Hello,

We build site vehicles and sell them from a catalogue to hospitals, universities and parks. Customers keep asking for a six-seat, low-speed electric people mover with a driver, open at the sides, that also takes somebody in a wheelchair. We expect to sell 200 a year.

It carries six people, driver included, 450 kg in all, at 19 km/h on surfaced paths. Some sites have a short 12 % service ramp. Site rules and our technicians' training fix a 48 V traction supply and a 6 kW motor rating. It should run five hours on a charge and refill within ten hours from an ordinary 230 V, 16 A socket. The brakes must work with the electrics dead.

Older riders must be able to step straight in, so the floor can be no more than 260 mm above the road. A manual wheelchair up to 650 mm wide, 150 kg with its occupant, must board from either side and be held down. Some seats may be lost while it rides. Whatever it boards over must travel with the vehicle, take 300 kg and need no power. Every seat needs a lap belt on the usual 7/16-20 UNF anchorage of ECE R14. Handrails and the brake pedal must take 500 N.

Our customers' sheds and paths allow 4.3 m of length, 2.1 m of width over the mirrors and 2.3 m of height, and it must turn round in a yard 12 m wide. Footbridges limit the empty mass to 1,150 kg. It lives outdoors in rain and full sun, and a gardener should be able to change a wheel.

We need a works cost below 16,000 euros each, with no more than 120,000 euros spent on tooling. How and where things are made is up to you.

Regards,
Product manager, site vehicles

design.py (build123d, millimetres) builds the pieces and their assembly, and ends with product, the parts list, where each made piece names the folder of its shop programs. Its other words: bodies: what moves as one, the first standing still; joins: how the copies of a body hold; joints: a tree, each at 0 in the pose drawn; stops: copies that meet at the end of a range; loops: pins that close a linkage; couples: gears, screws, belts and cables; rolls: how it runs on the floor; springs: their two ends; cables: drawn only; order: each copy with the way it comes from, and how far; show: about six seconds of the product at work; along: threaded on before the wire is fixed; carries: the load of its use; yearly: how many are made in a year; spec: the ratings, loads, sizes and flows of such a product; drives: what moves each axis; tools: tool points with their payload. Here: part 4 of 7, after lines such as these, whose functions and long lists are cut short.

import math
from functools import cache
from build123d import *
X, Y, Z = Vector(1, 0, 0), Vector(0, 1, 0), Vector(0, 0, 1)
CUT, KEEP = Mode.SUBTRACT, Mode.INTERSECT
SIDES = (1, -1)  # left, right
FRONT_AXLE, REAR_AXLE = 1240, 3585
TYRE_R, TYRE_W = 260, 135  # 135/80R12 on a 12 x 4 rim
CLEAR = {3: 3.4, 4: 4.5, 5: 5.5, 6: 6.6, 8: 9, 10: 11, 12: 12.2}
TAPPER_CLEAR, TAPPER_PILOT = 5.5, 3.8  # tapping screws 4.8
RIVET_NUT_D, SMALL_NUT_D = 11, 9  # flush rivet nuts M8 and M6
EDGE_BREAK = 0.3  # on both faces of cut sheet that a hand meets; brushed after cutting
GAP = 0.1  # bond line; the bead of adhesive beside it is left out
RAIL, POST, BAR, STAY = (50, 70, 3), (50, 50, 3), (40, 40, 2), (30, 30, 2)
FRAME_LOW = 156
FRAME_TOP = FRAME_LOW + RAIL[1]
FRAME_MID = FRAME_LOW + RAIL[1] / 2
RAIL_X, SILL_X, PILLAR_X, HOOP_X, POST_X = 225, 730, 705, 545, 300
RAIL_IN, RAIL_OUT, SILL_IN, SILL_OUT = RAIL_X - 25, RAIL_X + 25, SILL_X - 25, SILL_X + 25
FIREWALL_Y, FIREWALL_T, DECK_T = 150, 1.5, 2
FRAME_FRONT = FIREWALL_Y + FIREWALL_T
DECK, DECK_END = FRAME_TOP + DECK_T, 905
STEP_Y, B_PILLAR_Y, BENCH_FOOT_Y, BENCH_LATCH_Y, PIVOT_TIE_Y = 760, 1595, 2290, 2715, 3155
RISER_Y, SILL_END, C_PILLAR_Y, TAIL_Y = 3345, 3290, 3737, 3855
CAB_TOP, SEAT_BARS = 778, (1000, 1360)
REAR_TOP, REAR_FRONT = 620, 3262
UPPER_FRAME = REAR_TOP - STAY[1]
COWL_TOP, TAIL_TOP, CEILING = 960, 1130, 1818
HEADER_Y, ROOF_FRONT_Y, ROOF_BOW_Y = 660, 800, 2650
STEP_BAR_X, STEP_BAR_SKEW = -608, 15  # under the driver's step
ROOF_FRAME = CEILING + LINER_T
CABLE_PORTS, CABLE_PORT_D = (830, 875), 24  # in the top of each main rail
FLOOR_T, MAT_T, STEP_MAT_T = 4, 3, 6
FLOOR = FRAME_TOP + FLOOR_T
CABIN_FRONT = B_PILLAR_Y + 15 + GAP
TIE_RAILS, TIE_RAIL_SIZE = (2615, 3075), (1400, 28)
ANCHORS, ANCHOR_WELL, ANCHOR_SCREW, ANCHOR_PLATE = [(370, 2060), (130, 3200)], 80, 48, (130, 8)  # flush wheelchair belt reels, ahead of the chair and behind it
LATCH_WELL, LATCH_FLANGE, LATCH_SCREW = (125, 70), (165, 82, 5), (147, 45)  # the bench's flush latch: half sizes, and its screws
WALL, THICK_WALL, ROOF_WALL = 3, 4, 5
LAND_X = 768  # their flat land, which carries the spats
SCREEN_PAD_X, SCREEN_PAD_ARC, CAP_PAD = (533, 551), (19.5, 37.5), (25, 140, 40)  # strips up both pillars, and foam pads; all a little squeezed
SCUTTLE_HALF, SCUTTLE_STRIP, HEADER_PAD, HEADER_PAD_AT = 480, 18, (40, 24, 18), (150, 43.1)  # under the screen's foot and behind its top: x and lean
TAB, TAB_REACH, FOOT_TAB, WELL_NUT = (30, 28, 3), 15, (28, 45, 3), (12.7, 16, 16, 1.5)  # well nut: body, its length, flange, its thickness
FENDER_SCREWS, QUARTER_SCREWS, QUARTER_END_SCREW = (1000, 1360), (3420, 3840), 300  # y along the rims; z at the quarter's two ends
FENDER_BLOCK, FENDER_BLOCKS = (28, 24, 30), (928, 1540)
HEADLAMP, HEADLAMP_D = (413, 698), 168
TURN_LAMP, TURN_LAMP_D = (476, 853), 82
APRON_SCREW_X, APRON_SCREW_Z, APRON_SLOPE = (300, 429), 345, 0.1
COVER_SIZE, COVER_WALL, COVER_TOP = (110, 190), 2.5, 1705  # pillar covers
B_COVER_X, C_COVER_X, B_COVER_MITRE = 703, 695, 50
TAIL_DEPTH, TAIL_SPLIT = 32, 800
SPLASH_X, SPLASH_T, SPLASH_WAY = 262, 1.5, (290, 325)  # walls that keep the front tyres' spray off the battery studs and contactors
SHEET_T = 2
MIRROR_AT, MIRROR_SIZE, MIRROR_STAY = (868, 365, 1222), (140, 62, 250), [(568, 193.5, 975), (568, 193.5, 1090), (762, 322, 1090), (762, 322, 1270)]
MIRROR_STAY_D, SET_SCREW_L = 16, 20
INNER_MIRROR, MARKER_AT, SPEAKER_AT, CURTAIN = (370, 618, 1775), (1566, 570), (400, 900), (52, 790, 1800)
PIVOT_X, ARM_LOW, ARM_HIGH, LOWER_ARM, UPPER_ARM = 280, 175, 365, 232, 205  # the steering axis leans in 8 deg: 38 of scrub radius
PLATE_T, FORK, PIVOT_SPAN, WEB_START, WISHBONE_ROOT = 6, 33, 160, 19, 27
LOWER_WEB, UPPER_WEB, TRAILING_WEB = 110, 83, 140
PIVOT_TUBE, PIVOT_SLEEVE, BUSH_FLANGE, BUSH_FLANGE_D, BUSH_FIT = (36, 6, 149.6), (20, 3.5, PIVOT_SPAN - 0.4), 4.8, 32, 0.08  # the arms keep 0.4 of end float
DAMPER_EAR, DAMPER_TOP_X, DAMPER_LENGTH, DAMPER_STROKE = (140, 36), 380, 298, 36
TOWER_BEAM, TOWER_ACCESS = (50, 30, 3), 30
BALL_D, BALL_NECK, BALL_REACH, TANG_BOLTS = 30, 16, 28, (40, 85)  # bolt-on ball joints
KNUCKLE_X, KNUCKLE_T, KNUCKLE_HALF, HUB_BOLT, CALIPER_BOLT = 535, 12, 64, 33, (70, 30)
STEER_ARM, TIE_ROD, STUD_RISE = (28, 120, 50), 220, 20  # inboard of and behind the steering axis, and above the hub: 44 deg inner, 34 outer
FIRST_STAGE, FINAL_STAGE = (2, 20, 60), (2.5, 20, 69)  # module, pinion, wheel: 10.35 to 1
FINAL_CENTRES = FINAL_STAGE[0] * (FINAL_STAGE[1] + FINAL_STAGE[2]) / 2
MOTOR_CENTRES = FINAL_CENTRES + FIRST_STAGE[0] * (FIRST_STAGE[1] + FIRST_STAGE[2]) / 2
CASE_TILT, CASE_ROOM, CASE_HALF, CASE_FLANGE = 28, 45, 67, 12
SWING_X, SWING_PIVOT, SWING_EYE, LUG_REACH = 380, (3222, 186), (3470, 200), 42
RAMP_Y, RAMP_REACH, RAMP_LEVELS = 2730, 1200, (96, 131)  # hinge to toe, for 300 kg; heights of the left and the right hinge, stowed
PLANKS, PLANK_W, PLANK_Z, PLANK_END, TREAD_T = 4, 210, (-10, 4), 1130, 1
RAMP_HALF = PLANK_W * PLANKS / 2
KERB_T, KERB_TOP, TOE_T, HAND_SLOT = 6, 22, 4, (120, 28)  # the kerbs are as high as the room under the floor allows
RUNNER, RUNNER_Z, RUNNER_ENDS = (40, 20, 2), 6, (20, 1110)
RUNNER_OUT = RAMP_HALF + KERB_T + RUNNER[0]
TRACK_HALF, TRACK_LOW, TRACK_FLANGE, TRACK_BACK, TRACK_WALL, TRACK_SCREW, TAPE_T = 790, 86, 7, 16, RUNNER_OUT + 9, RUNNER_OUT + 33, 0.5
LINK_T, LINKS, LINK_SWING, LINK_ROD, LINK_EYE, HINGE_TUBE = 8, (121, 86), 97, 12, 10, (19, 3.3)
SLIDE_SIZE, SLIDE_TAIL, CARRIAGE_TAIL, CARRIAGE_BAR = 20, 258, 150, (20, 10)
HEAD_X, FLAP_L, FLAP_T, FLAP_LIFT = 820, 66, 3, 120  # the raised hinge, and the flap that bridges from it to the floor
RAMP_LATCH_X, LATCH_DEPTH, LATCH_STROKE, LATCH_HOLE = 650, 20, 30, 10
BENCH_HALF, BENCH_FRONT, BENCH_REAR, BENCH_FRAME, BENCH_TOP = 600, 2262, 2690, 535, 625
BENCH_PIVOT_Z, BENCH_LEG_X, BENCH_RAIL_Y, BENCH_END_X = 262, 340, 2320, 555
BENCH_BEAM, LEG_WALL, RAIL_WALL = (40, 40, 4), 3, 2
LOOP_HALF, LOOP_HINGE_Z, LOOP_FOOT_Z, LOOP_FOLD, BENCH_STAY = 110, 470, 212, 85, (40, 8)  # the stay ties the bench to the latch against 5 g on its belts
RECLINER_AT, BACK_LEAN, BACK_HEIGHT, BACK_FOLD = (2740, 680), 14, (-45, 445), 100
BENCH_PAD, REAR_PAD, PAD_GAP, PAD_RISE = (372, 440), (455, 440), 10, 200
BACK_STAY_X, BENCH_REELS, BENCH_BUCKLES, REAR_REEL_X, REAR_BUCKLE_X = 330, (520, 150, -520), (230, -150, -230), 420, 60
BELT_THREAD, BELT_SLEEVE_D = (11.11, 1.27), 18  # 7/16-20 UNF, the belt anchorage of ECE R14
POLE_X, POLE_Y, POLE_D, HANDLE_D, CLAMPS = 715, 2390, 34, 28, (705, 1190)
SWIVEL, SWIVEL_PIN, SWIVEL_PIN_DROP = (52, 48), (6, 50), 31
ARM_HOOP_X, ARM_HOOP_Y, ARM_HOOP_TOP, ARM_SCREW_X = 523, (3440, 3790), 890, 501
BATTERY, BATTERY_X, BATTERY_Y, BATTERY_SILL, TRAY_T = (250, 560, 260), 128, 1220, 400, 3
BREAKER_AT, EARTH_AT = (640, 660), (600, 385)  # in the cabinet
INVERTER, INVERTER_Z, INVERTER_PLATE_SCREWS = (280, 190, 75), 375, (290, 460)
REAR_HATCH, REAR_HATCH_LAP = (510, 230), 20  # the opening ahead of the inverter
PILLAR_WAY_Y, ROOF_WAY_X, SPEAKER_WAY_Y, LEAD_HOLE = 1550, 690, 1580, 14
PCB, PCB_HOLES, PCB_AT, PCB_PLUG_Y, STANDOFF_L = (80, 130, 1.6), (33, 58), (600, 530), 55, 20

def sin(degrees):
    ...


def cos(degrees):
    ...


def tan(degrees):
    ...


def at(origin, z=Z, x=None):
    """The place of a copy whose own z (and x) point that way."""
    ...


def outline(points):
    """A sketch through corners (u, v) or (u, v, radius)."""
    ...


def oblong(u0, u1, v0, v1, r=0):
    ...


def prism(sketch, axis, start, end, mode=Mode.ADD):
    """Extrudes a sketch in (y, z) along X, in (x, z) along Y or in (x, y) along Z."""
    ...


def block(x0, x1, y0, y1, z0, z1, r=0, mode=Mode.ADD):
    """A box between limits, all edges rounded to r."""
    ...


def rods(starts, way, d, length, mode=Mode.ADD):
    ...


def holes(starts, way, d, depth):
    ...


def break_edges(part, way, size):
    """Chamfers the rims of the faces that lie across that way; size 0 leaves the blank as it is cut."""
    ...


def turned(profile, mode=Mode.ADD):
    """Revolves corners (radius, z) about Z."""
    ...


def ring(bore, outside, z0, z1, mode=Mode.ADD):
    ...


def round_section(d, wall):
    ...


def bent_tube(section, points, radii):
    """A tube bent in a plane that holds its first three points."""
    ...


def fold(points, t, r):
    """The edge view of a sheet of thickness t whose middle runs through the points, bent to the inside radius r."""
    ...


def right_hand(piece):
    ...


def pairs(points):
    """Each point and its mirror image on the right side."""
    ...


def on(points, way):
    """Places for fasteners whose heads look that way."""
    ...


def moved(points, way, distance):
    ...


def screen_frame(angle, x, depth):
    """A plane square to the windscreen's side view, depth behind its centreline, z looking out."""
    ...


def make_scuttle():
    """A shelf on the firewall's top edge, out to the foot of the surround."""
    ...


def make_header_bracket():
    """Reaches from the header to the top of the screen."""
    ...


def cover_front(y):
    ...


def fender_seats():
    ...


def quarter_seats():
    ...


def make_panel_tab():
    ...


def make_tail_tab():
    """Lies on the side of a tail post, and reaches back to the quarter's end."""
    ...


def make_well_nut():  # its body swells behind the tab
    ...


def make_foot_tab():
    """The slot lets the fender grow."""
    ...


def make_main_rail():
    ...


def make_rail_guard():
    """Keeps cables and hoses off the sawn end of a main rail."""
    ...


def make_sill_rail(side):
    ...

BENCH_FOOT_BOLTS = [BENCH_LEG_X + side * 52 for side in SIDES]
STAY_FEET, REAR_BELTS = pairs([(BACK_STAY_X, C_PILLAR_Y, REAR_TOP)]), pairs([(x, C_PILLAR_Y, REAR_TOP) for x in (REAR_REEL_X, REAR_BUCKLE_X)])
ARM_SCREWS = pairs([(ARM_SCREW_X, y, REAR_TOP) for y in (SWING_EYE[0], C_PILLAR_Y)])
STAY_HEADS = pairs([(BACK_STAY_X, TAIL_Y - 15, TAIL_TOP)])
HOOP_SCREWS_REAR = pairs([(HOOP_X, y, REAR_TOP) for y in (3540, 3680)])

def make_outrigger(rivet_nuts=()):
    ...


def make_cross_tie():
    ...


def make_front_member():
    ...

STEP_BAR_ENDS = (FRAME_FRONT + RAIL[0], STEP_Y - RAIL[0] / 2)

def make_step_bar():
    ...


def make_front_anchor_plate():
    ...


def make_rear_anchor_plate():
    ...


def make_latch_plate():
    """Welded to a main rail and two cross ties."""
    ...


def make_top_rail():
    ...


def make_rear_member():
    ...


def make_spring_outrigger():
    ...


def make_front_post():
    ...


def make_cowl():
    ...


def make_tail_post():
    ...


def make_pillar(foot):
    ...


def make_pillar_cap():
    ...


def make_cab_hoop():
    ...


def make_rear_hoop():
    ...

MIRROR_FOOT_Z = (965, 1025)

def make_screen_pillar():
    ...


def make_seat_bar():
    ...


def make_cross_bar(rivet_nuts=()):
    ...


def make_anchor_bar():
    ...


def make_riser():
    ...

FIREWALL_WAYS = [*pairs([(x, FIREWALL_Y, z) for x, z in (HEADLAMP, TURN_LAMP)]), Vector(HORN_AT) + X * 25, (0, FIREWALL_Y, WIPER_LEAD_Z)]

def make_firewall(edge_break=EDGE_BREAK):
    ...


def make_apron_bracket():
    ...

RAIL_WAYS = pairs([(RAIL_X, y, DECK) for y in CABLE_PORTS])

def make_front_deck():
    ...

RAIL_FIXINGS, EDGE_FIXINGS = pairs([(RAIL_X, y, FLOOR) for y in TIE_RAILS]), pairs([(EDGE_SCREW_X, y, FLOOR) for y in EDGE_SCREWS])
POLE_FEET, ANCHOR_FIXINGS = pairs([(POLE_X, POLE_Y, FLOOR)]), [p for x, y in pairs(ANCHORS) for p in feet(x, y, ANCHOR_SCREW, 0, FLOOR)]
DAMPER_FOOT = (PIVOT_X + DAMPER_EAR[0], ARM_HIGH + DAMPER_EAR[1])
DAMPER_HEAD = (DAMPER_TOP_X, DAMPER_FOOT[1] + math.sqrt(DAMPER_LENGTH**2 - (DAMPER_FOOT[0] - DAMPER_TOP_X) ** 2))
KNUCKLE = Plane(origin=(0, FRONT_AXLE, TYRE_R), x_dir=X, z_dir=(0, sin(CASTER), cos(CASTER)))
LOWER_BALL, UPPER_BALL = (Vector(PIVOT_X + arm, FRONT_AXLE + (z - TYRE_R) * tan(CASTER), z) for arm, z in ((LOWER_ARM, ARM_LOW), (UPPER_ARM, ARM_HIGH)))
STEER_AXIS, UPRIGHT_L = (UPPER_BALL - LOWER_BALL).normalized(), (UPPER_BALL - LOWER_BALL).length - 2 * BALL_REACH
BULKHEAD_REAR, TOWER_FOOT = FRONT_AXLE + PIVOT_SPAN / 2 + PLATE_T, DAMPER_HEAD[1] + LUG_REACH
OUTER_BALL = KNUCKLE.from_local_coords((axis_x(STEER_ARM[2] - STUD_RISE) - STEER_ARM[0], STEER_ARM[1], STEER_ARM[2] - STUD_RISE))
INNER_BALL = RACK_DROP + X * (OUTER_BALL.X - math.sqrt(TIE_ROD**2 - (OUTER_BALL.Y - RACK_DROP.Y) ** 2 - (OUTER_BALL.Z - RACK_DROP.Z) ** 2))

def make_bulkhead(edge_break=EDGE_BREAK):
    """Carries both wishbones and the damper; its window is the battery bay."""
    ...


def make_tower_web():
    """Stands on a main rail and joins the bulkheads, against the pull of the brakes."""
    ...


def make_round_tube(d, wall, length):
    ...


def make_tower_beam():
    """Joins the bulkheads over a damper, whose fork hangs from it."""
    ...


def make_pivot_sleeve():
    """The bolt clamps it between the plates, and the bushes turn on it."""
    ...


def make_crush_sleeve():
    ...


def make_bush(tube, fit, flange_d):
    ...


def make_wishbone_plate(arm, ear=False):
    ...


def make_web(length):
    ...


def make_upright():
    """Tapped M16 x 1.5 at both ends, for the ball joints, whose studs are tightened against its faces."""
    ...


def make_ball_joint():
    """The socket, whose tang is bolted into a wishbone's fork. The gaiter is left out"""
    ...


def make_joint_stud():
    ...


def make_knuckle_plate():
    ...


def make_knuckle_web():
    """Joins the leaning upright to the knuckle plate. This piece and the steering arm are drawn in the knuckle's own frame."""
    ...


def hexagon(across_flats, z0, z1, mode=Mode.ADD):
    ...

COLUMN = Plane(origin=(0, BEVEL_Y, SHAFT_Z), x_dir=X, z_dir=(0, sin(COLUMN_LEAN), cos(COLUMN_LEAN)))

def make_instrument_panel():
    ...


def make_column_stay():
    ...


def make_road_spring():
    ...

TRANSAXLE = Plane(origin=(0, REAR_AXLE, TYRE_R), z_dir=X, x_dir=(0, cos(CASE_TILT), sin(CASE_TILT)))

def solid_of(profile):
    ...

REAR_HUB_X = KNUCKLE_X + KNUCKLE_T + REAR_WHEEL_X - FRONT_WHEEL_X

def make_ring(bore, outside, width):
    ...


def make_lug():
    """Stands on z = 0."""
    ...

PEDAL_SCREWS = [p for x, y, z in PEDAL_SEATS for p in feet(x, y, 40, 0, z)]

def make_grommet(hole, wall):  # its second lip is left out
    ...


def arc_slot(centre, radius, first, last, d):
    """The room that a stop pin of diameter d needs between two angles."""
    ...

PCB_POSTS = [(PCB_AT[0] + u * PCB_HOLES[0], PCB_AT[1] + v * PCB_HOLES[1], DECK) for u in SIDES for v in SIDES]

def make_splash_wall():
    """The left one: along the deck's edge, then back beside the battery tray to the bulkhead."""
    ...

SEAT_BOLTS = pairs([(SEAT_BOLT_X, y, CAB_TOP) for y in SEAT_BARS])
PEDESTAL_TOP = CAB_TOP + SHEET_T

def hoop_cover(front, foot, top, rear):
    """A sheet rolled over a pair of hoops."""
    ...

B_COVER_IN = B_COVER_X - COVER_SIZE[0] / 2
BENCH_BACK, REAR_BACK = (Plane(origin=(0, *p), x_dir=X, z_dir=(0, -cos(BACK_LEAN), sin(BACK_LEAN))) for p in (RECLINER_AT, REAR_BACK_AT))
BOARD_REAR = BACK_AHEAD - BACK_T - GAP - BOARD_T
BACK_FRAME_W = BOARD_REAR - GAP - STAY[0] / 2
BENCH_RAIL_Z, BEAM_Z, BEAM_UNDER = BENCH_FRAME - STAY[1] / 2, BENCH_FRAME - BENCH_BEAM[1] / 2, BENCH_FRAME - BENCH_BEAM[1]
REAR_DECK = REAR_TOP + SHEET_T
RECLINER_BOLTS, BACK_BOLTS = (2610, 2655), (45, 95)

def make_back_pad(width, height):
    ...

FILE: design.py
def make_left_recliner():
    """The fixed housing, with the release lever on top; its brake is inside."""
    (y, z), low, x = RECLINER_AT, BENCH_FRAME - STAY[1], BENCH_HALF + 12
    with BuildPart() as part:
        prism(outline([(2592, low, 10), (2765, low, 20), (2800, 700, 60), (2775, 770, 30), (2700, 755, 30), (2668, 590, 40), (2592, 550, 10)]), "X", x, x + 33)
        fillet(part.faces().sort_by(Axis.X)[-1].edges(), 8)
        prism(outline([(2742, 745), (2774, 735), (2790, 806, 9), (2768, 811, 9)]), "X", x + 12, x + 24)
        block(BENCH_END_X + 15, x, 2596, 2672, low + 1, BENCH_FRAME - 1)
        rods([(x - 10, y, z)], X, 20, 10)
        prism(arc_slot((y, z), 32, 90 - BACK_LEAN, 90 - BACK_LEAN + BACK_FOLD, 8), "X", x, x + 9, CUT)
        holes([(BENCH_END_X + 15, v, BENCH_RAIL_Z) for v in RECLINER_BOLTS], X, 8, 18)
    return part.part


def make_left_recliner_arm():
    """In the back's own plane."""
    x, w = BENCH_HALF + 2, BACK_FRAME_W
    with BuildPart() as part:
        prism(outline([(-40, -40, 36), (20, w - 14, 10), (115, w - 14, 8), (115, w + 14, 8), (45, 40, 30), (-40, 40, 36)]), "X", x, x + 9.8)
        block(BENCH_END_X + 15, x, 28, 110, w - 13, w + 13)
        rods([(x + 9, 32, 0)], X, 8, 9)
        holes([(x, 0, 0)], X, 20.1, 10)
        holes([(BENCH_END_X + 15, v, w) for v in BACK_BOLTS], X, 8, 18)
    return part.part


def belt_foot():
    prism(oblong(-16, 40, -16, 16, 8), "Z", 0, 3)
    holes([(0, 0, 0)], Z, 11.5, 3)


def make_belt_reel():
    """With the tongue of its webbing. The webbing is left out"""
    with BuildPart() as part:
        belt_foot()
        block(20, 80, -32, 32, 0, 58, 9)
        block(70, 96, -20, 20, 20, 23)
    return part.part


def make_buckle():
    with BuildPart() as part:
        belt_foot()
        block(26, 90, -24, 24, 0, 28, 7)
        block(80, 90, -20.5, 20.5, 8, 12, mode=CUT)
    return part.part


def make_belt_bolt():
    with BuildPart() as part:
        shank(BELT_THREAD[0], 25)
        hexagon(16, 0, 7)
    return part.part


def make_floor_anchor():
    with BuildPart() as part:
        turned([(0, -52), (39, -52), (39, 0), (58, 0), (58, 4), (34, 4), (34, -6), (0, -6)])
        block(-18, 18, -8, 8, -6, 2, 2)
        for x in (ANCHOR_SCREW, -ANCHOR_SCREW):
            with Locations((x, 0, 4)):
                CounterSinkHole(CLEAR[6] / 2, 6.72, 4, 90)
    return part.part


REAR_HATCH_SCREWS = pairs([(REAR_HATCH[0] / 2 + REAR_HATCH_LAP / 2, REAR_FRONT - SHEET_T, z) for z in INVERTER_PLATE_SCREWS])


def rear_hatch_outline(lap):
    w, h = REAR_HATCH[0] / 2 + lap, REAR_HATCH[1] / 2 + lap / 2
    return oblong(-w, w, INVERTER_Z - h, INVERTER_Z + h, 10)


def make_rear_cover(edge_break=EDGE_BREAK):
    with BuildPart() as part:
        hoop_cover(REAR_FRONT, FLOOR, REAR_TOP, TAIL_Y - STAY[0])
        break_edges(part, X, edge_break)
        holes(HOOP_SCREWS_REAR + ARM_SCREWS + STAY_FEET, Z, CLEAR[8], SHEET_T)
        holes(REAR_BELTS, Z, 12, SHEET_T)
        prism(rear_hatch_outline(0), "Y", REAR_FRONT - SHEET_T, REAR_FRONT, CUT)
        holes(REAR_HATCH_SCREWS, Y, TAPPER_PILOT, SHEET_T)
    return part.part


def make_rear_hatch():
    with BuildPart() as part:
        prism(rear_hatch_outline(REAR_HATCH_LAP), "Y", REAR_FRONT - 2 * SHEET_T, REAR_FRONT - SHEET_T)
        holes(REAR_HATCH_SCREWS, -Y, TAPPER_CLEAR, SHEET_T)
    return part.part


def make_quarter_trim():
    rear = TAIL_Y - STAY[0]
    with BuildPart() as part:
        prism(outline([(3440, REAR_DECK), (rear, REAR_DECK), (rear, 772), (3770, 790, 200), (3612, 793, 130), (3525, 645, 150), (3440, REAR_DECK + 4)]), "X", -SHEET_T / 2, SHEET_T / 2)
    return part.part


BACK_STAY = (50, 8)


def back_stay_path():
    """Bolted to the rear deck at its foot and to the tail's top bar at its head."""
    t = BACK_STAY[1]
    middle, low, high = REAR_BACK.from_local_coords((0, 0, BOARD_REAR - GAP - t / 2)), REAR_DECK + t / 2, TAIL_TOP + t / 2
    return [(0, C_PILLAR_Y + 25, low), *((0, middle.Y + (z - middle.Z) * tan(BACK_LEAN), z) for z in (low, high)), (0, TAIL_Y - 1, high)], [20, 20]


def make_back_stay():
    with BuildPart() as part:
        bent_tube(oblong(*(side * size / 2 for size in BACK_STAY for side in (-1, 1))), *back_stay_path())
        holes([(0, *p[1:]) for p in ((0, C_PILLAR_Y, REAR_DECK), STAY_HEADS[0])], Z, CLEAR[8], BACK_STAY[1])
    return part.part


def make_arm_hoop_base():
    """A row of screws on each side of the hoop holds it against a push either way."""
    with BuildPart() as part:
        prism(oblong(ARM_SCREW_X - 10.5 - ARM_HOOP_X, HOOP_X + 11 - ARM_HOOP_X, ARM_HOOP_Y[0] - 24, ARM_HOOP_Y[1] + 24, 10), "Z", -PLATE_T / 2, PLATE_T / 2)
        holes([(x - ARM_HOOP_X, y, -PLATE_T / 2) for x, y, _ in (HOOP_SCREWS_REAR + ARM_SCREWS)[::2]], Z, CLEAR[8], PLATE_T)
    return part.part


SOCKET_FLANGE, SOCKET_FLOOR, SOCKET_BORE = 6, 8, 16


def pole_socket_profile():
    spigot = POLE_D / 2 - RAIL_WALL - GAP
    return [(22, 0), (22, SOCKET_FLANGE), (spigot, SOCKET_FLANGE), (spigot, 34), (spigot - 1, 35)]


def make_pole_socket():
    with BuildPart() as part:
        solid_of(pole_socket_profile())
        holes([(0, 0, 0)], Z, CLEAR[8], 35)
        holes([(0, 0, SOCKET_FLOOR)], Z, SOCKET_BORE, 35)
    return part.part


def make_pole():
    with BuildPart() as part:
        prism(round_section(POLE_D, RAIL_WALL), "Z", FLOOR + SOCKET_FLANGE, CEILING - SOCKET_FLANGE)
        holes([(-POLE_D / 2, 0, z - SWIVEL_PIN_DROP) for z in CLAMPS], X, SWIVEL_PIN[0], POLE_D)
    return part.part


def make_swivel_sleeve():
    """Pinned to the pole; its collar carries the clamp."""
    r, half, bore = SWIVEL[0] / 2, SWIVEL[1] / 2 + 0.1, POLE_D / 2 + 0.1
    with BuildPart() as part:
        turned([(bore, -half - 14), (r, -half - 14, 2), (r, -half), (r - 5, -half), (r - 5, half), (r, half), (r, half + 4, 2), (bore, half + 4)])
        holes([(-r, 0, -SWIVEL_PIN_DROP)], X, SWIVEL_PIN[0], 2 * r)
    return part.part


def make_tube_clamp():
    """Turns on its sleeve. A sprung lever locks it at both ends of its swing."""
    d, height = SWIVEL
    with BuildPart() as part:
        Cylinder(d / 2, height)
        rods([(0, 0, 0)], Y, 38, 58)
        block(-9, 9, -38, -18, -16, 16, 3)
        block(-6, 6, -42, -34, -52, 6, 3)
        holes([(0, 0, -height / 2)], Z, d - 9.8, height)
        holes([(0, d / 2 + 1, 0)], Y, HANDLE_D, 40)
    return part.part


# ---------------------------------------------------------------- Ramps: x outward, y across the planks, z from the stowed hinge
SLIDE_Y, RAMP_HINGE, TRACK_OUT = RUNNER_OUT - SLIDE_SIZE, TRACK_HALF - RAMP_REACH, TRACK_WALL + TRACK_BACK
LINK_Y = SLIDE_Y - 1 - LINK_T
FLAP_EYE_Y = LINK_Y - 1 - LINK_T
STOP_BAR = LINK_EYE * tan(LINK_SWING / 2) + CARRIAGE_BAR[0] / 2  # the links' tails bear under it; raised, they lean on its edge, past centre
CARRIAGE_HEAD_D, STOP_SCREW_D, HINGE_PIN = 13, 8, (4, 18)
LINK_PIVOTS = [RAMP_HINGE - link for link in LINKS]
RAMP_STROKES = [round(HEAD_X - link * cos(LINK_SWING) - RUNNER_Z * sin(LINK_SWING) - x) for link, x in zip(LINKS, LINK_PIVOTS)]
TRACK_STOPS = [[x - CARRIAGE_TAIL + shift for shift in (-(CARRIAGE_HEAD_D + STOP_SCREW_D) / 2, stroke + (CARRIAGE_HEAD_D + STOP_SCREW_D) / 2)] for x, stroke in zip(LINK_PIVOTS, RAMP_STROKES)]
GROOVE = (RUNNER_Z - RUNNER[1] / 2 - TAPE_T - GAP, RUNNER_Z + RUNNER[1] / 2 + 1.5)
TOE_SLOPE = math.degrees(math.atan2(PLANK_Z[1] - PLANK_Z[0] - TOE_T, RAMP_REACH - PLANK_END))


def track_section():
    """A groove for each ramp, which guides its runner over the whole length with 1 of play; behind it, room for the stop."""
    lip, side, corners = SLIDE_Y + 1, RUNNER_OUT + 1, []
    for z in RAMP_LEVELS[::-1]:
        (low, high), (under, over) = (z + v for v in GROOVE), (z + RUNNER_Z + end * (CARRIAGE_HEAD_D / 2 + 1) for end in (-1, 1))
        corners += [(lip, high), (side, high), (side, over), (TRACK_WALL, over), (TRACK_WALL, under), (side, under), (side, low), (lip, low)]
    heel, flange = TRACK_SCREW + 9, FRAME_LOW - TRACK_FLANGE
    return [(heel, FRAME_LOW), (lip, FRAME_LOW), *corners, (lip, TRACK_LOW), (TRACK_OUT, TRACK_LOW), (TRACK_OUT, flange), (heel, flange)]


def make_track(ramp):
    """Carries both ramps, and the stops and the latch of one. Drawn as the track behind them."""
    z = RAMP_LEVELS[ramp] + RUNNER_Z
    with BuildPart() as part:
        prism(outline(track_section()), "X", -TRACK_HALF, TRACK_HALF)
        holes(pairs([(x, TRACK_SCREW, FRAME_LOW) for x in (RAIL_X, SILL_X)]), -Z, CLEAR[6], TRACK_FLANGE)
        holes([(-x, TRACK_OUT, z) for x in TRACK_STOPS[ramp]], -Y, STOP_SCREW_D, TRACK_BACK)
        holes([(-RAMP_LATCH_X, TRACK_OUT, z)], -Y, 16, TRACK_OUT - RUNNER_OUT)
    return part.part


def make_sheet(length, width, thickness):
    with BuildPart() as part:
        prism(oblong(-length / 2, length / 2, -width / 2, width / 2), "Z", 0, thickness)
    return part.part


def plank_section():
    wall, cells, (low, high) = 2, 6, PLANK_Z
    pitch = (PLANK_W - wall) / cells
    chambers = [oblong(wall + k * pitch - PLANK_W / 2, (k + 1) * pitch - PLANK_W / 2, low + wall, high - wall, 1.5) for k in range(cells)]
    return Face(oblong(-PLANK_W / 2, PLANK_W / 2, low, high, 1).outer_wire(), [c.outer_wire() for c in chambers])


def make_plank():
    with BuildPart() as part:
        prism(plank_section(), "X", HINGE_TUBE[0] / 2, PLANK_END)
    return part.part


def make_toe_plate(edge_break=EDGE_BREAK):
    """Slopes from the planks to the road; the ramp is pulled by its slot."""
    length, (across_it, along_it) = RAMP_REACH - PLANK_END, HAND_SLOT
    with BuildPart() as part:
        prism(oblong(0, length, -RAMP_HALF, RAMP_HALF), "Z", 0, TOE_T)
        prism(oblong((length - along_it) / 2, (length + along_it) / 2, -across_it / 2, across_it / 2, 12), "Z", 0, TOE_T, CUT)
        break_edges(part, Z, edge_break)
    return part.part


def make_kerb(edge_break=EDGE_BREAK):
    start, low = LINK_EYE + 6, PLANK_Z[0]
    with BuildPart() as part:
        prism(outline([(start, low), (RAMP_REACH, low), (RAMP_REACH, low + 8, 3), (RUNNER_ENDS[1], KERB_TOP, 40), (start, KERB_TOP, 8)]), "Y", -KERB_T / 2, KERB_T / 2)
        break_edges(part, Y, edge_break)
    return part.part


def runner_section():
    w, h, wall = RUNNER
    return Face(oblong(-w / 2, w / 2, -h / 2, h / 2).outer_wire(), [oblong(wall - w / 2, w / 2 - wall, wall - h / 2, h / 2 - wall).outer_wire()])


def make_runner():
    with BuildPart() as part:
        prism(runner_section(), "X", *RUNNER_ENDS)
        holes([(RAMP_LATCH_X - RAMP_HINGE, RUNNER[0] / 2, 0)], -Y, LATCH_HOLE, RUNNER[2])
    return part.part


def make_rod(d, length):
    with BuildPart() as part:
        Cylinder(d / 2, length)
    return part.part


def make_pivot_rod():
    return make_rod(LINK_ROD, 2 * RUNNER_OUT - 2)


def make_hinge_rod():
    with BuildPart() as part:
        add(make_rod(LINK_ROD, 2 * (LINK_Y + LINK_T)))
        holes([(-LINK_ROD / 2, 0, end * (LINK_Y + LINK_T / 2)) for end in SIDES], X, HINGE_PIN[0], LINK_ROD)
    return part.part


def make_hinge_tube():
    return make_round_tube(*HINGE_TUBE, 2 * FLAP_EYE_Y - 1)


def make_link(length):
    """From its pivot. The stowed flap lies on its lower step."""
    r, nose, step, low = LINK_EYE, length + LINK_EYE - 0.5, LINK_EYE - RUNNER_Z, -LINK_EYE - RUNNER_Z
    with BuildPart() as part:
        prism(outline([(-r, 0), (-26, 0), (-26, -6, 2), (4, low, 20), (nose, low, r - 0.5), (nose, step, r - 0.5), (19, step), (15, r), (-r, r, r - 1)]), "Y", -LINK_T / 2, LINK_T / 2)
        holes([(0, -LINK_T / 2, 0), (length, -LINK_T / 2, -RUNNER_Z)], Y, LINK_ROD + 0.2, LINK_T)
        holes([(length, 0, low)], Z, HINGE_PIN[0], 2 * r)
    return part.part


def make_slide():
    r = SLIDE_SIZE / 2
    with BuildPart() as part:
        prism(oblong(-r, r, -r, r), "X", -SLIDE_TAIL, r + 2)
        holes([(0, -r, 0)], Y, LINK_ROD + 0.2, SLIDE_SIZE)
        holes([(-CARRIAGE_TAIL, -r, 0)], Y, 8, SLIDE_SIZE)
    return part.part


def make_carriage_bar():
    w, h = CARRIAGE_BAR
    with BuildPart() as part:
        prism(oblong(-w / 2, w / 2, -h / 2, h / 2), "Y", -SLIDE_Y, SLIDE_Y)
    return part.part


def make_flap(edge_break=EDGE_BREAK):
    with BuildPart() as part:
        prism(oblong(-FLAP_L, 0, -LINK_Y - LINK_T, LINK_Y + LINK_T, 4), "Z", LINK_EYE, LINK_EYE + FLAP_T)
        break_edges(part, Z, edge_break)
    return part.part


def make_flap_eye():
    r = LINK_EYE
    with BuildPart() as part:
        prism(outline([(-30, r), (-30, r - 5), (-8, -r, r), (r, -r, r), (r, r, r)]), "Y", -LINK_T / 2, LINK_T / 2)
        holes([(0, -LINK_T / 2, 0)], Y, LINK_ROD + 0.3, LINK_T)
    return part.part

def make_plunger_body():
    with BuildPart() as part:
        hexagon(19, 0, 8)
        ring(0, 16, -TRACK_BACK, 42)
        holes([(0, 0, -TRACK_BACK)], Z, 8.1, TRACK_BACK + 42)
        holes([(0, 0, 2)], Z, 11.2, LATCH_STROKE + 4)
    return part.part


def make_plunger():
    tip = RUNNER_OUT - LATCH_DEPTH - TRACK_OUT
    with BuildPart() as part:
        turned([(0, tip), (3, tip), (4, tip + 2), (4, 2), (5.5, 2), (5.5, 6), (4, 6), (4, 42.1), (8, 42.1), (8, 50), (12, 54), (12, 62, 4), (0, 62)])
    return part.part


# ---------------------------------------------------------------- Power units and control board
BATTERY_FOOT = BATTERY_SILL + TRAY_T
BATTERY_BOLTS = [(u * 80, v * 250, 0) for u in SIDES for v in SIDES]
BATTERY_SEATS = pairs([(BATTERY_X, BATTERY_Y, BATTERY_FOOT)])
BATTERY_STUDS = [(side * 80, -BATTERY[1] / 2, 200) for side in SIDES]
INVERTER_SEAT = Plane(origin=(0, RISER_Y - RAIL[1] / 2, INVERTER_Z), x_dir=-X, z_dir=Y)
INVERTER_BOLTS = [(u * 120, v * 75, 0) for u in SIDES for v in SIDES]
INVERTER_STUDS = [(x, 0, INVERTER[2]) for x in (-110, -65, -10, 35, 80)]  # plus, minus, three phases
PLATE_SCREWS = pairs([(RAIL_X, INVERTER_SEAT.origin.Y - PLATE_T, z) for z in INVERTER_PLATE_SCREWS])


def make_battery_tray():
    x, z = 260.5, BATTERY_SILL + TRAY_T / 2
    with BuildPart() as part:
        prism(fold([(-x, z + 45), (-x, z), (x, z), (x, z + 45)], TRAY_T, TRAY_T), "Y", BATTERY_Y - BATTERY[1] / 2 - 10, BATTERY_Y + BATTERY[1] / 2 + 10)
        holes([Vector(seat) + Vector(p) for seat in BATTERY_SEATS for p in BATTERY_BOLTS], -Z, CLEAR[8], TRAY_T)
    return part.part


def make_battery():
    w, length, h = BATTERY
    with BuildPart() as part:
        prism(oblong(-w / 2, w / 2, -length / 2, length / 2, 10), "Z", 0, h - 6)
        for y in range(-240, 241, 80):
            block(20 - w / 2, w / 2 - 20, y - 12, y + 12, h - 8, h)
        rods(BATTERY_STUDS, -Y, 8, 16)
        block(-20, 20, -length / 2 - 12, -length / 2, 188, 212)  # plug of its management board
        holes(BATTERY_BOLTS, Z, 8, 18)
    return part.part


def make_inverter():
    w, h, depth = INVERTER
    with BuildPart() as part:
        prism(oblong(-w / 2, w / 2, -h / 2, h / 2, 8), "Z", 0, 16)
        block(8 - w / 2, w / 2 - 8, 8 - h / 2, h / 2 - 8, 8, depth, 7)
        rods(INVERTER_STUDS, Z, 8, 14)
        block(60, 115, 45, 70, depth, depth + 14)  # signal plug
        holes(INVERTER_BOLTS, Z, 6, 14)
    return part.part


def make_inverter_plate():
    """Takes the inverter's heat into the air under the rear seat."""
    with BuildPart() as part:
        prism(oblong(-RAIL_OUT, RAIL_OUT, -110, 110, 12), "Z", -PLATE_T, 0)
        holes(INVERTER_BOLTS, -Z, CLEAR[6], PLATE_T)
        holes([(x, z - INVERTER_Z, 0) for x, _, z in PLATE_SCREWS], -Z, CLEAR[6], PLATE_T)
    return part.part


def make_unit(width, length, height, feet_span):
    """A sealed unit on two feet, with two terminals or plugs on top. Their covers are left out"""
    with BuildPart() as part:
        prism(oblong(-15, 15, -feet_span - 9, feet_span + 9, 6), "Z", 0, 3)
        prism(oblong(-width / 2, width / 2, -length / 2, length / 2, min(width, length) / 6), "Z", 0, height)
        rods([(0, end * length / 4, height) for end in SIDES], Z, 8, 14)
        holes([(0, end * feet_span, 0) for end in SIDES], Z, TAPPER_CLEAR, 3)
    return part.part


def make_control_board():
    w, length, t = PCB
    with BuildPart() as part:
        prism(oblong(-w / 2, w / 2, -length / 2, length / 2), "Z", 0, t)
        holes([(x - PCB_AT[0], y - PCB_AT[1], 0) for x, y, _ in PCB_POSTS], Z, 3.2, t)
    return part.part


# ---------------------------------------------------------------- Standard fasteners
def shank(d, length):
    turned([(0, 0), (d / 2, 0), (d / 2, 0.6 - length), (d / 2 - 0.6, -length), (0, -length)])


HEXAGONS = {6: (10, 4), 8: (13, 5.3), 10: (16, 6.4), 12: (18, 7.5)}  # across flats, head


@cache
def make_bolt(d, length):
    with BuildPart() as part:
        shank(d, length)
        hexagon(HEXAGONS[d][0], 0, HEXAGONS[d][1])
    return part.part


@cache
def make_cap_screw(d, length):
    head, key = {3: (5.5, 2.5), 5: (8.5, 4), 6: (10, 5), 8: (13, 6), 10: (16, 8)}[d]
    with BuildPart() as part:
        shank(d, length)
        ring(0, head, 0, d)
        hexagon(key, 0.45 * d, d, CUT)
    return part.part


def make_button_screw(length=16):
    with BuildPart() as part:
        shank(6, length)
        turned([(0, 0), (5.25, 0), (5.25, 0.5), (4.75, 1.3), (3.7, 2.4), (2.4, 3.3), (0, 3.3)])
        hexagon(4, 1.2, 4, CUT)
    return part.part


def make_stud():
    with BuildPart() as part:
        solid_of([(3, 0), (3, 15.4), (2.4, 16)])
    return part.part


def make_set_screw():
    with BuildPart() as part:
        shank(8, SET_SCREW_L)
        hexagon(4, -4, 0, CUT)
    return part.part


def make_dowel(d, length):
    with BuildPart() as part:
        solid_of([(0.4 * d, 0), (d / 2, d / 10), (d / 2, length - d / 10), (0.4 * d, length)])
    return part.part


@cache
def make_countersunk_screw(d, length):
    head = 1.12 * d - 0.02
    with BuildPart() as part:
        shank(d, length)
        turned([(0, 0), (head, 0), (d / 2, d / 2 - head), (0, d / 2 - head)])
        hexagon(d / 2 + 1, -0.4 * d, 0, CUT)
    return part.part


@cache
def make_tapping_screw(length):
    with BuildPart() as part:
        turned([(0, -length), (0.5, -length), (2.4, 3.8 - length), (2.4, 0), (4.55, 0), (4.55, 2.2), (3.05, 4), (0, 4)])
        for w, h in ((2.4, 0.5), (0.5, 2.4)):
            block(-w, w, -h, h, 2, 4, mode=CUT)
    return part.part


@cache
def make_nut(d, across_flats, height, collar=0):
    with BuildPart() as part:
        hexagon(across_flats, 0, height)
        if collar:
            turned([(0, height), (0.47 * across_flats, height), (0.4 * across_flats, height + collar), (0, height + collar)])
        holes([(0, 0, 0)], Z, d, height + collar)
    return part.part


# ---------------------------------------------------------------- Places. Copies that come in pairs alternate: left, right
def both(point, z=Z, x=None):
    """A place on the left and its twin on the right, with the directions mirrored too."""
    flip = lambda v, side: None if v is None else Vector(side * v.X, v.Y, v.Z)
    return [at(flip(Vector(point), side), flip(z, side), flip(x, side)) for side in SIDES]


def twins(points, z=Z, x=None):
    return [place for p in points for place in both(p, z, x)]


def alike(piece, places):
    return [place * piece for place in places]


def spots(points):
    return [Pos(*p) for p in points]


def within(seats, points, way=Z):
    """The same local places on each of several seats."""
    return [seat * at(p, way) for p in points for seat in seats]


def both_ends(seats, x, y, z=0):
    return [seat * Pos(x, end * y, z) for end in SIDES for seat in seats]


def rim_places(rise):
    """Over the tabs of fenders and quarters, that far out from the inner skin."""
    return [place for seat in fender_seats() + quarter_seats() for place in both(seat.origin + seat.z_dir * rise, seat.z_dir, seat.x_dir)]


FRONT_HUBS, REAR_HUBS = both((KNUCKLE_X + KNUCKLE_T, FRONT_AXLE, TYRE_R), X, KNUCKLE.y_dir), both((REAR_HUB_X, REAR_AXLE, TYRE_R), X, Y)
HUBS, HALF_SHAFTS = FRONT_HUBS + REAR_HUBS, both((0, REAR_AXLE, TYRE_R), X, Y)
CASE = TRANSAXLE.location
CASE_SIDES = [CASE, CASE * Rot(180, 0, 0)]
INPUT, COUNTER, CROWN = CASE * Pos(MOTOR_CENTRES, 0, 0) * Rot(0, 0, 180 / FIRST_STAGE[1]), CASE * Pos(FINAL_CENTRES, 0, 0), CASE * Rot(0, 0, 180)
MOTOR = CASE * Pos(MOTOR_CENTRES, 0, CASE_HALF)
DAMPER_WAY = Vector(DAMPER_HEAD[0] - DAMPER_FOOT[0], 0, DAMPER_HEAD[1] - DAMPER_FOOT[1]).normalized()
DAMPERS = both((DAMPER_FOOT[0], UPPER_BALL.Y, DAMPER_FOOT[1]), DAMPER_WAY, Y.cross(DAMPER_WAY)) + both((SWING_X, *SWING_EYE), Z, Y)
FORK_PLATE, FORK_HALF, PIVOT_HALF = (FORK + PLATE_T) / 2, FORK / 2 + PLATE_T, PIVOT_SPAN / 2 + PLATE_T
FRONT_PIVOTS, DAMPER_TOP = [(PIVOT_X, FRONT_AXLE, ARM_LOW), (PIVOT_X, FRONT_AXLE, ARM_HIGH)], [(DAMPER_HEAD[0], UPPER_BALL.Y, DAMPER_HEAD[1])]
LOWER_EYES, UPPER_EYES = [LOWER_BALL - X * x for x in TANG_BOLTS], [*(UPPER_BALL - X * x for x in TANG_BOLTS), (DAMPER_FOOT[0], UPPER_BALL.Y, DAMPER_FOOT[1])]
KNUCKLE_SIDES = [KNUCKLE.location * Rot(0, 90 - 90 * side, 0) for side in SIDES]
SWING, SWING_FOOT, SWING_HEAD = [(SWING_X, *SWING_PIVOT)], [(SWING_X, *SWING_EYE)], [(SWING_X, SWING_EYE[0], SWING_EYE[1] + DAMPER_LENGTH)]
BALLS, TIE_ROD_WAY = moved([INNER_BALL, OUTER_BALL], KNUCKLE.z_dir, STUD_RISE), (OUTER_BALL - INNER_BALL).normalized()
BENCH_PIVOT = [(BENCH_LEG_X, BENCH_FOOT_Y, BENCH_PIVOT_Z)]
BENCH_FEET = pairs([(x, BENCH_FOOT_Y, FLOOR) for x in BENCH_FOOT_BOLTS])
BENCH_BELTS = [(x, BENCH_LATCH_Y + BENCH_BEAM[0] / 2, BEAM_Z) for x in BENCH_REELS + BENCH_BUCKLES]
LOOP_HINGE, STAY_EYE = [(LOOP_HALF, BENCH_LATCH_Y, LOOP_HINGE_Z)], Vector(0, BENCH_RAIL_Y, LOOP_HINGE_Z)
STAY_FORK = BENCH_STAY[1] / 2 + 0.6  # 1.2 of end play between the two welded lugs
CROSS_TIES = (STEP_Y, B_PILLAR_Y, BENCH_FOOT_Y, *(BENCH_LATCH_Y + end * (LATCH_WELL[1] + RAIL[0] / 2) for end in SIDES), ANCHORS[1][1] - (ANCHOR_PLATE[0] + RAIL[0]) / 2)
RAMPS = [Pos(0, RAMP_Y, z) * Rot(0, 0, turn) for z, turn in zip(RAMP_LEVELS, (0, 180))]
DECKS, CARRIAGES = [seat * Pos(RAMP_HINGE, 0, 0) for seat in RAMPS], [seat * Pos(x, 0, RUNNER_Z) for seat, x in zip(RAMPS, LINK_PIVOTS)]
PLUNGERS = within(RAMPS, [(RAMP_LATCH_X, -TRACK_OUT, RUNNER_Z)], -Y)
LAMP_SEATS = {lamp: both((lamp[0], FIREWALL_Y, lamp[1]), -Y, X) for lamp in (HEADLAMP, TURN_LAMP)}
MIRRORS = [Pos(side * MIRROR_AT[0], *MIRROR_AT[1:]) * Rot(0, 90 - 90 * side, 0) for side in SIDES]
COVERS = [(B_COVER_X, cover_front(B_PILLAR_Y) + COVER_SIZE[1] / 2), (C_COVER_X, cover_front(C_PILLAR_Y) + COVER_SIZE[1] / 2)]
ROOF_MID, MAT_JOINTS = ROOF_FRAME + BAR[1] / 2, (CABIN_FRONT + 35, TIE_RAILS[0] - 16, TIE_RAILS[0] + 16, REAR_FRONT - 4)
UNITS = {"contactor": (58, 58, 66, 45), "relay": (40, 50, 40, 45), "converter": (120, 180, 60, 105), "fuse box": (90, 180, 50, 105), "battery": (100, 180, 160, 105), "charger": (90, 310, 180, 170)}
TRACK_FIXINGS = pairs([(x, RAMP_Y + end * TRACK_SCREW, FRAME_LOW) for x in (RAIL_X, SILL_X) for end in SIDES])
MIRROR_FIXINGS, POLE_HEADS = pairs([(HOOP_X, FRAME_FRONT + STAY[0], z) for z in MIRROR_FOOT_Z]), pairs([(POLE_X, POLE_Y, ROOF_FRAME)])
SWIVELS = pairs([(POLE_X, POLE_Y, z) for z in CLAMPS])
PAD_MIDDLE = screen_frame(sum(SCREEN_PAD_ARC) / 2, 0, 0).location
FENDER_FEET = [(LAND_X - WALL - GAP - FENDER_BLOCK[0] / 2, y, FRAME_TOP) for y in FENDER_BLOCKS]
GROMMETS = (on(moved(FIREWALL_WAYS, Y, FIREWALL_T), Y) + both((SPLASH_WAY[0], DECK_END, SPLASH_WAY[1]), -Y) + spots(pairs([(SPEAKER_AT[0], SPEAKER_WAY_Y, PEDESTAL_TOP)]))
            + both((SPEAKER_AT[0], B_PILLAR_Y + 15, SPEAKER_AT[1]), -Y) + both((B_COVER_IN, PILLAR_WAY_Y, MARKER_AT[1]), -X) + [Pos(-ROOF_WAY_X, PILLAR_WAY_Y, ROOF_FRAME)])
SMALL_NUTS = on(moved(RAIL_FIXINGS + EDGE_FIXINGS, -Z, FLOOR_T), -Z) + on(TRACK_FIXINGS, Z) + on(moved(PLATE_SCREWS, Y, PLATE_T), Y) + on(MIRROR_FIXINGS, -Y) + on(PEDAL_SCREWS, -Z)
RECLINER_FIXINGS, BACK_FIXINGS = [(BENCH_END_X, y, BENCH_RAIL_Z) for y in RECLINER_BOLTS], [BENCH_BACK.from_local_coords((BENCH_END_X, v, BACK_FRAME_W)) for v in BACK_BOLTS]

if __name__ == "__main__":
    screw, nut, rivet_nut = make_tapping_screw(13), make_nut(12, 18, 10.8, 3.6), make_ring(8, RIVET_NUT_D, 15)
    pivot_tube, bush, panel_screw, button_screw = make_round_tube(*PIVOT_TUBE), make_bush(PIVOT_TUBE, BUSH_FIT, BUSH_FLANGE_D), make_cap_screw(5, 10), make_button_screw()
    crush_sleeve, spring = make_crush_sleeve(), make_road_spring()
    bench_pad, rear_pad, contactor, relay = make_back_pad(*BENCH_PAD), make_back_pad(*REAR_PAD), make_unit(*UNITS["contactor"]), make_unit(*UNITS["relay"])
    assembly = Compound(children=[
        # Welded frame
        *alike(make_main_rail(), spots(pairs([(RAIL_X, 0, FRAME_MID)]))),  # Main rail
        Pos(0, FRAME_FRONT + RAIL[0] / 2, FRAME_MID) * make_front_member(),  # Front member-1
        Pos(SILL_X, 0, FRAME_MID) * make_sill_rail(1),  # Left sill rail-1
        Pos(-SILL_X, 0, FRAME_MID) * make_sill_rail(-1),  # Right sill rail-1
        *alike(make_outrigger(), twins([(0, y, FRAME_MID) for y in (STEP_Y, B_PILLAR_Y, BENCH_LATCH_Y, PIVOT_TIE_Y)], Z, X)),  # Outrigger
        *alike(make_outrigger(BENCH_FOOT_BOLTS), both((0, BENCH_FOOT_Y, FRAME_MID), Z, X)),  # Bench outrigger
        *alike(make_cross_tie(), spots((0, y, FRAME_MID) for y in CROSS_TIES)),  # Cross tie
        *alike(make_latch_plate(), both((0, BENCH_LATCH_Y, FRAME_TOP), Z, X)),  # Latch plate
        Pos(STEP_BAR_X, sum(STEP_BAR_ENDS) / 2, FRAME_TOP - BAR[1] / 2) * Rot(0, 0, 90 + STEP_BAR_SKEW) * make_step_bar(),  # Step bar-1
        *alike(make_front_anchor_plate(), both((0, ANCHORS[0][1], FRAME_TOP), Z, X)),  # Anchor plate
        Pos(0, ANCHORS[1][1], FRAME_TOP) * make_rear_anchor_plate(),  # Rear anchor plate-1
        *alike(make_pillar(FRAME_TOP), spots(pairs([(PILLAR_X, B_PILLAR_Y, 0)]))),  # Middle pillar
        *alike(make_pillar(UPPER_FRAME), spots(pairs([(PILLAR_X, C_PILLAR_Y, 0)]))),  # Rear pillar
        *alike(make_pillar_cap(), spots(pairs([(PILLAR_X, y, CEILING) for y in (B_PILLAR_Y, C_PILLAR_Y)]))),  # Pillar cap
        *alike(make_riser(), spots(pairs([(RAIL_X, RISER_Y, 0)]))),  # Riser
        *alike(make_top_rail(), spots(pairs([(RAIL_X, 0, UPPER_FRAME - RAIL[1] / 2)]))),  # Top rail
        Pos(0, C_PILLAR_Y, UPPER_FRAME - POST[1] / 2) * make_rear_member(),  # Rear member-1
        *alike(make_spring_outrigger(), both((0, SWING_EYE[0], UPPER_FRAME - POST[1] / 2), Z, X)),  # Spring outrigger
        *alike(make_cab_hoop(), spots(pairs([(HOOP_X, 0, 0)]))),  # Cab hoop
        *alike(make_rear_hoop(), spots(pairs([(HOOP_X, 0, 0)]))),  # Rear hoop
        *alike(make_screen_pillar(), spots(pairs([(HOOP_X, 0, 0)]))),  # Screen pillar
        *alike(make_seat_bar(), spots((0, y, CAB_TOP - 15) for y in SEAT_BARS)),  # Seat bar
        *alike(crush_sleeve, spots(moved(SEAT_BOLTS, -Z, STAY[1] / 2))),  # Seat sleeve
        *alike(make_cross_bar(), spots([(0, HEADER_Y, CEILING - 15), (0, TAIL_Y - 15, FRAME_LOW + 15), (0, TAIL_Y - 15, TAIL_SPLIT)])),  # Cross bar
        Pos(0, TAIL_Y - 15, TAIL_TOP - 15) * make_cross_bar(STAY_HEADS),  # Tail top bar-1
        Pos(0, SWING_EYE[0], REAR_TOP - 15) * make_cross_bar(ARM_SCREWS[:2]),  # Hoop bar-1
        Pos(0, C_PILLAR_Y, REAR_TOP - 15) * make_anchor_bar(),  # Anchor bar-1
        *alike(make_ring(BELT_THREAD[0], BELT_SLEEVE_D, STAY[1]), on(REAR_BELTS, -Z)),  # Rear belt sleeve
        *alike(make_tail_post(), spots(pairs([(HOOP_X, TAIL_Y - 15, 0)]))),  # Tail post
        *alike(make_front_post(), spots(pairs([(POST_X, FRAME_FRONT + BAR[0] / 2, 0)]))),  # Front post
        Pos(0, FRAME_FRONT + BAR[0] / 2, COWL_TOP - BAR[1] / 2) * make_cowl(),  # Cowl-1
        Pos(0, 0, COWL_TOP - BAR[1] / 2) * make_column_stay(),  # Column stay-1
        COLUMN.location * make_instrument_panel(),  # Instrument panel-1
        make_firewall(),  # Firewall-1
        make_scuttle(),  # Scuttle-1
        *alike(make_header_bracket(), spots(pairs([(HEADER_PAD_AT[0], 0, 0)]))),  # Header bracket
        make_front_deck(),  # Front deck-1
        *alike(make_apron_bracket(), [Pos(0, 0, APRON_SCREW_Z) * Rot(0, turn, 0) for turn in (0, 180)]),  # Apron bracket
        *alike(make_bulkhead(), spots((0, y, 0) for y in (FRONT_AXLE - PIVOT_HALF, BULKHEAD_REAR - PLATE_T))),  # Bulkhead
        *alike(make_tower_web(), spots(pairs([(RAIL_X, FRONT_AXLE, 0)]))),  # Tower web
        *alike(make_tower_beam(), spots(pairs([(DAMPER_TOP_X, FRONT_AXLE, TOWER_FOOT + TOWER_BEAM[1] / 2)]))),  # Tower beam
        make_battery_tray(),  # Battery tray-1
        make_splash_wall(),  # Left splash wall-1
        right_hand(make_splash_wall()),  # Right splash wall-1
        *alike(make_lug(), twins([(SWING_X + end * (PIVOT_HALF - PLATE_T / 2), SWING_PIVOT[0] - LUG_REACH, SWING_PIVOT[1]) for end in SIDES], Y, X)),  # Pivot lug
        *alike(make_lug(), twins([(SWING_X + end * FORK_PLATE, SWING_EYE[0], UPPER_FRAME - POST[1]) for end in SIDES], -Z, X) + twins([(DAMPER_TOP_X, UPPER_BALL.Y + end * FORK_PLATE, TOWER_FOOT) for end in SIDES], -Z, Y)),  # Damper lug
        *alike(rivet_nut, on(moved(BENCH_FEET + POLE_FEET, -Z, FLOOR_T) + ARM_SCREWS + STAY_FEET + pairs([(HOOP_X, ROOF_FRONT_Y, CEILING)]) + HOOP_SCREWS_REAR + STAY_HEADS, -Z)),  # Rivet nut
        *alike(make_ring(6, SMALL_NUT_D, 13), SMALL_NUTS),  # Small rivet nut
        Pos(*EARTH_AT, FRAME_TOP) * make_stud(),  # Earth stud-1
        *alike(make_grommet(CABLE_PORT_D, DECK_T + RAIL[2]), spots(RAIL_WAYS)),  # Rail grommet
        *alike(make_grommet(LEAD_HOLE, COVER_WALL), GROMMETS),  # Grommet
        *alike(make_rail_guard(), spots(pairs([(RAIL_X, RISER_Y + RAIL[1] / 2, FRAME_MID)]))),  # Rail guard
        *alike(make_panel_tab(), rim_places(-WELL_NUT[3] - TAB[2] / 2)[:-2]),  # Panel tab
        *alike(make_tail_tab(), [Pos(0, 0, QUARTER_END_SCREW) * Rot(0, turn, 0) for turn in (0, 180)]),  # Tail tab
        *alike(make_well_nut(), rim_places(-WELL_NUT[3])),  # Well nut
        *alike(make_foot_tab(), [Pos(side * x, y, z) * Rot(0, 0, turn) for (x, y, z), turn in zip(FENDER_FEET, (0, 180)) for side in SIDES]),  # Foot tab
        # Front suspension
        *alike(pivot_tube, twins(FRONT_PIVOTS[:1], Y)),  # Lower pivot tube
        *alike(pivot_tube, twins(FRONT_PIVOTS[1:], Y)),  # Upper pivot tube
        *alike(bush, [p for end in SIDES for p in twins(moved(FRONT_PIVOTS[:1], Y * end, PIVOT_TUBE[2] / 2), Y * end)]),  # Lower bush
        *alike(bush, [p for end in SIDES for p in twins(moved(FRONT_PIVOTS[1:], Y * end, PIVOT_TUBE[2] / 2), Y * end)]),  # Upper bush
        *alike(make_pivot_sleeve(), twins(FRONT_PIVOTS, Y) + twins(SWING, X)),  # Pivot sleeve
        *alike(make_wishbone_plate(LOWER_ARM), twins([(PIVOT_X, LOWER_BALL.Y + end * FORK_PLATE, ARM_LOW) for end in SIDES], Z, X)),  # Lower wishbone plate
        *alike(make_wishbone_plate(UPPER_ARM, ear=True), twins([(PIVOT_X, UPPER_BALL.Y + end * FORK_PLATE, ARM_HIGH) for end in SIDES], Z, X)),  # Upper wishbone plate
        *alike(make_web(LOWER_WEB), both((PIVOT_X + WEB_START, LOWER_BALL.Y, ARM_LOW), Z, X)),  # Lower web
        *alike(make_web(UPPER_WEB), both((PIVOT_X + WEB_START, UPPER_BALL.Y, ARM_HIGH), Z, X)),  # Upper web
        *alike(make_bolt(12, 190), twins(moved(FRONT_PIVOTS, -Y, PIVOT_HALF), -Y)),  # Pivot bolt
        *alike(nut, twins(moved(FRONT_PIVOTS, Y, PIVOT_HALF), Y)),  # Pivot nut
        *alike(make_bolt(12, 60), twins(moved(DAMPER_TOP, -Y, FORK_HALF), -Y) + twins(moved(SWING_FOOT + SWING_HEAD, X, FORK_HALF), X)),  # Damper bolt
        *alike(nut, twins(moved(DAMPER_TOP, Y, FORK_HALF), Y) + twins(moved(SWING_FOOT + SWING_HEAD, -X, FORK_HALF), -X)),  # Damper nut
        *alike(make_bolt(12, 60), twins(moved(LOWER_EYES, -Y, FORK_HALF), -Y)),  # Lower eye bolt
        *alike(nut, twins(moved(LOWER_EYES, Y, FORK_HALF), Y)),  # Lower eye nut
        *alike(make_bolt(12, 60), twins(moved(UPPER_EYES, -Y, FORK_HALF), -Y)),  # Upper eye bolt
        *alike(nut, twins(moved(UPPER_EYES, Y, FORK_HALF), Y)),  # Upper eye nut
        *alike(make_ball_joint(), both(LOWER_BALL, Z, X) + both(UPPER_BALL, -Z, X)),  # Ball joint
        *alike(make_joint_stud(), both(LOWER_BALL, STEER_AXIS, KNUCKLE.y_dir) + both(UPPER_BALL, -STEER_AXIS, KNUCKLE.y_dir)),  # Ball joint stud
        *alike(make_upright(), both((LOWER_BALL + UPPER_BALL) / 2, STEER_AXIS)),  # Upright
        *alike(make_knuckle_web(), both(KNUCKLE.origin, KNUCKLE.z_dir, X)),  # Knuckle web
        *alike(make_knuckle_plate(), FRONT_HUBS),  # Knuckle plate
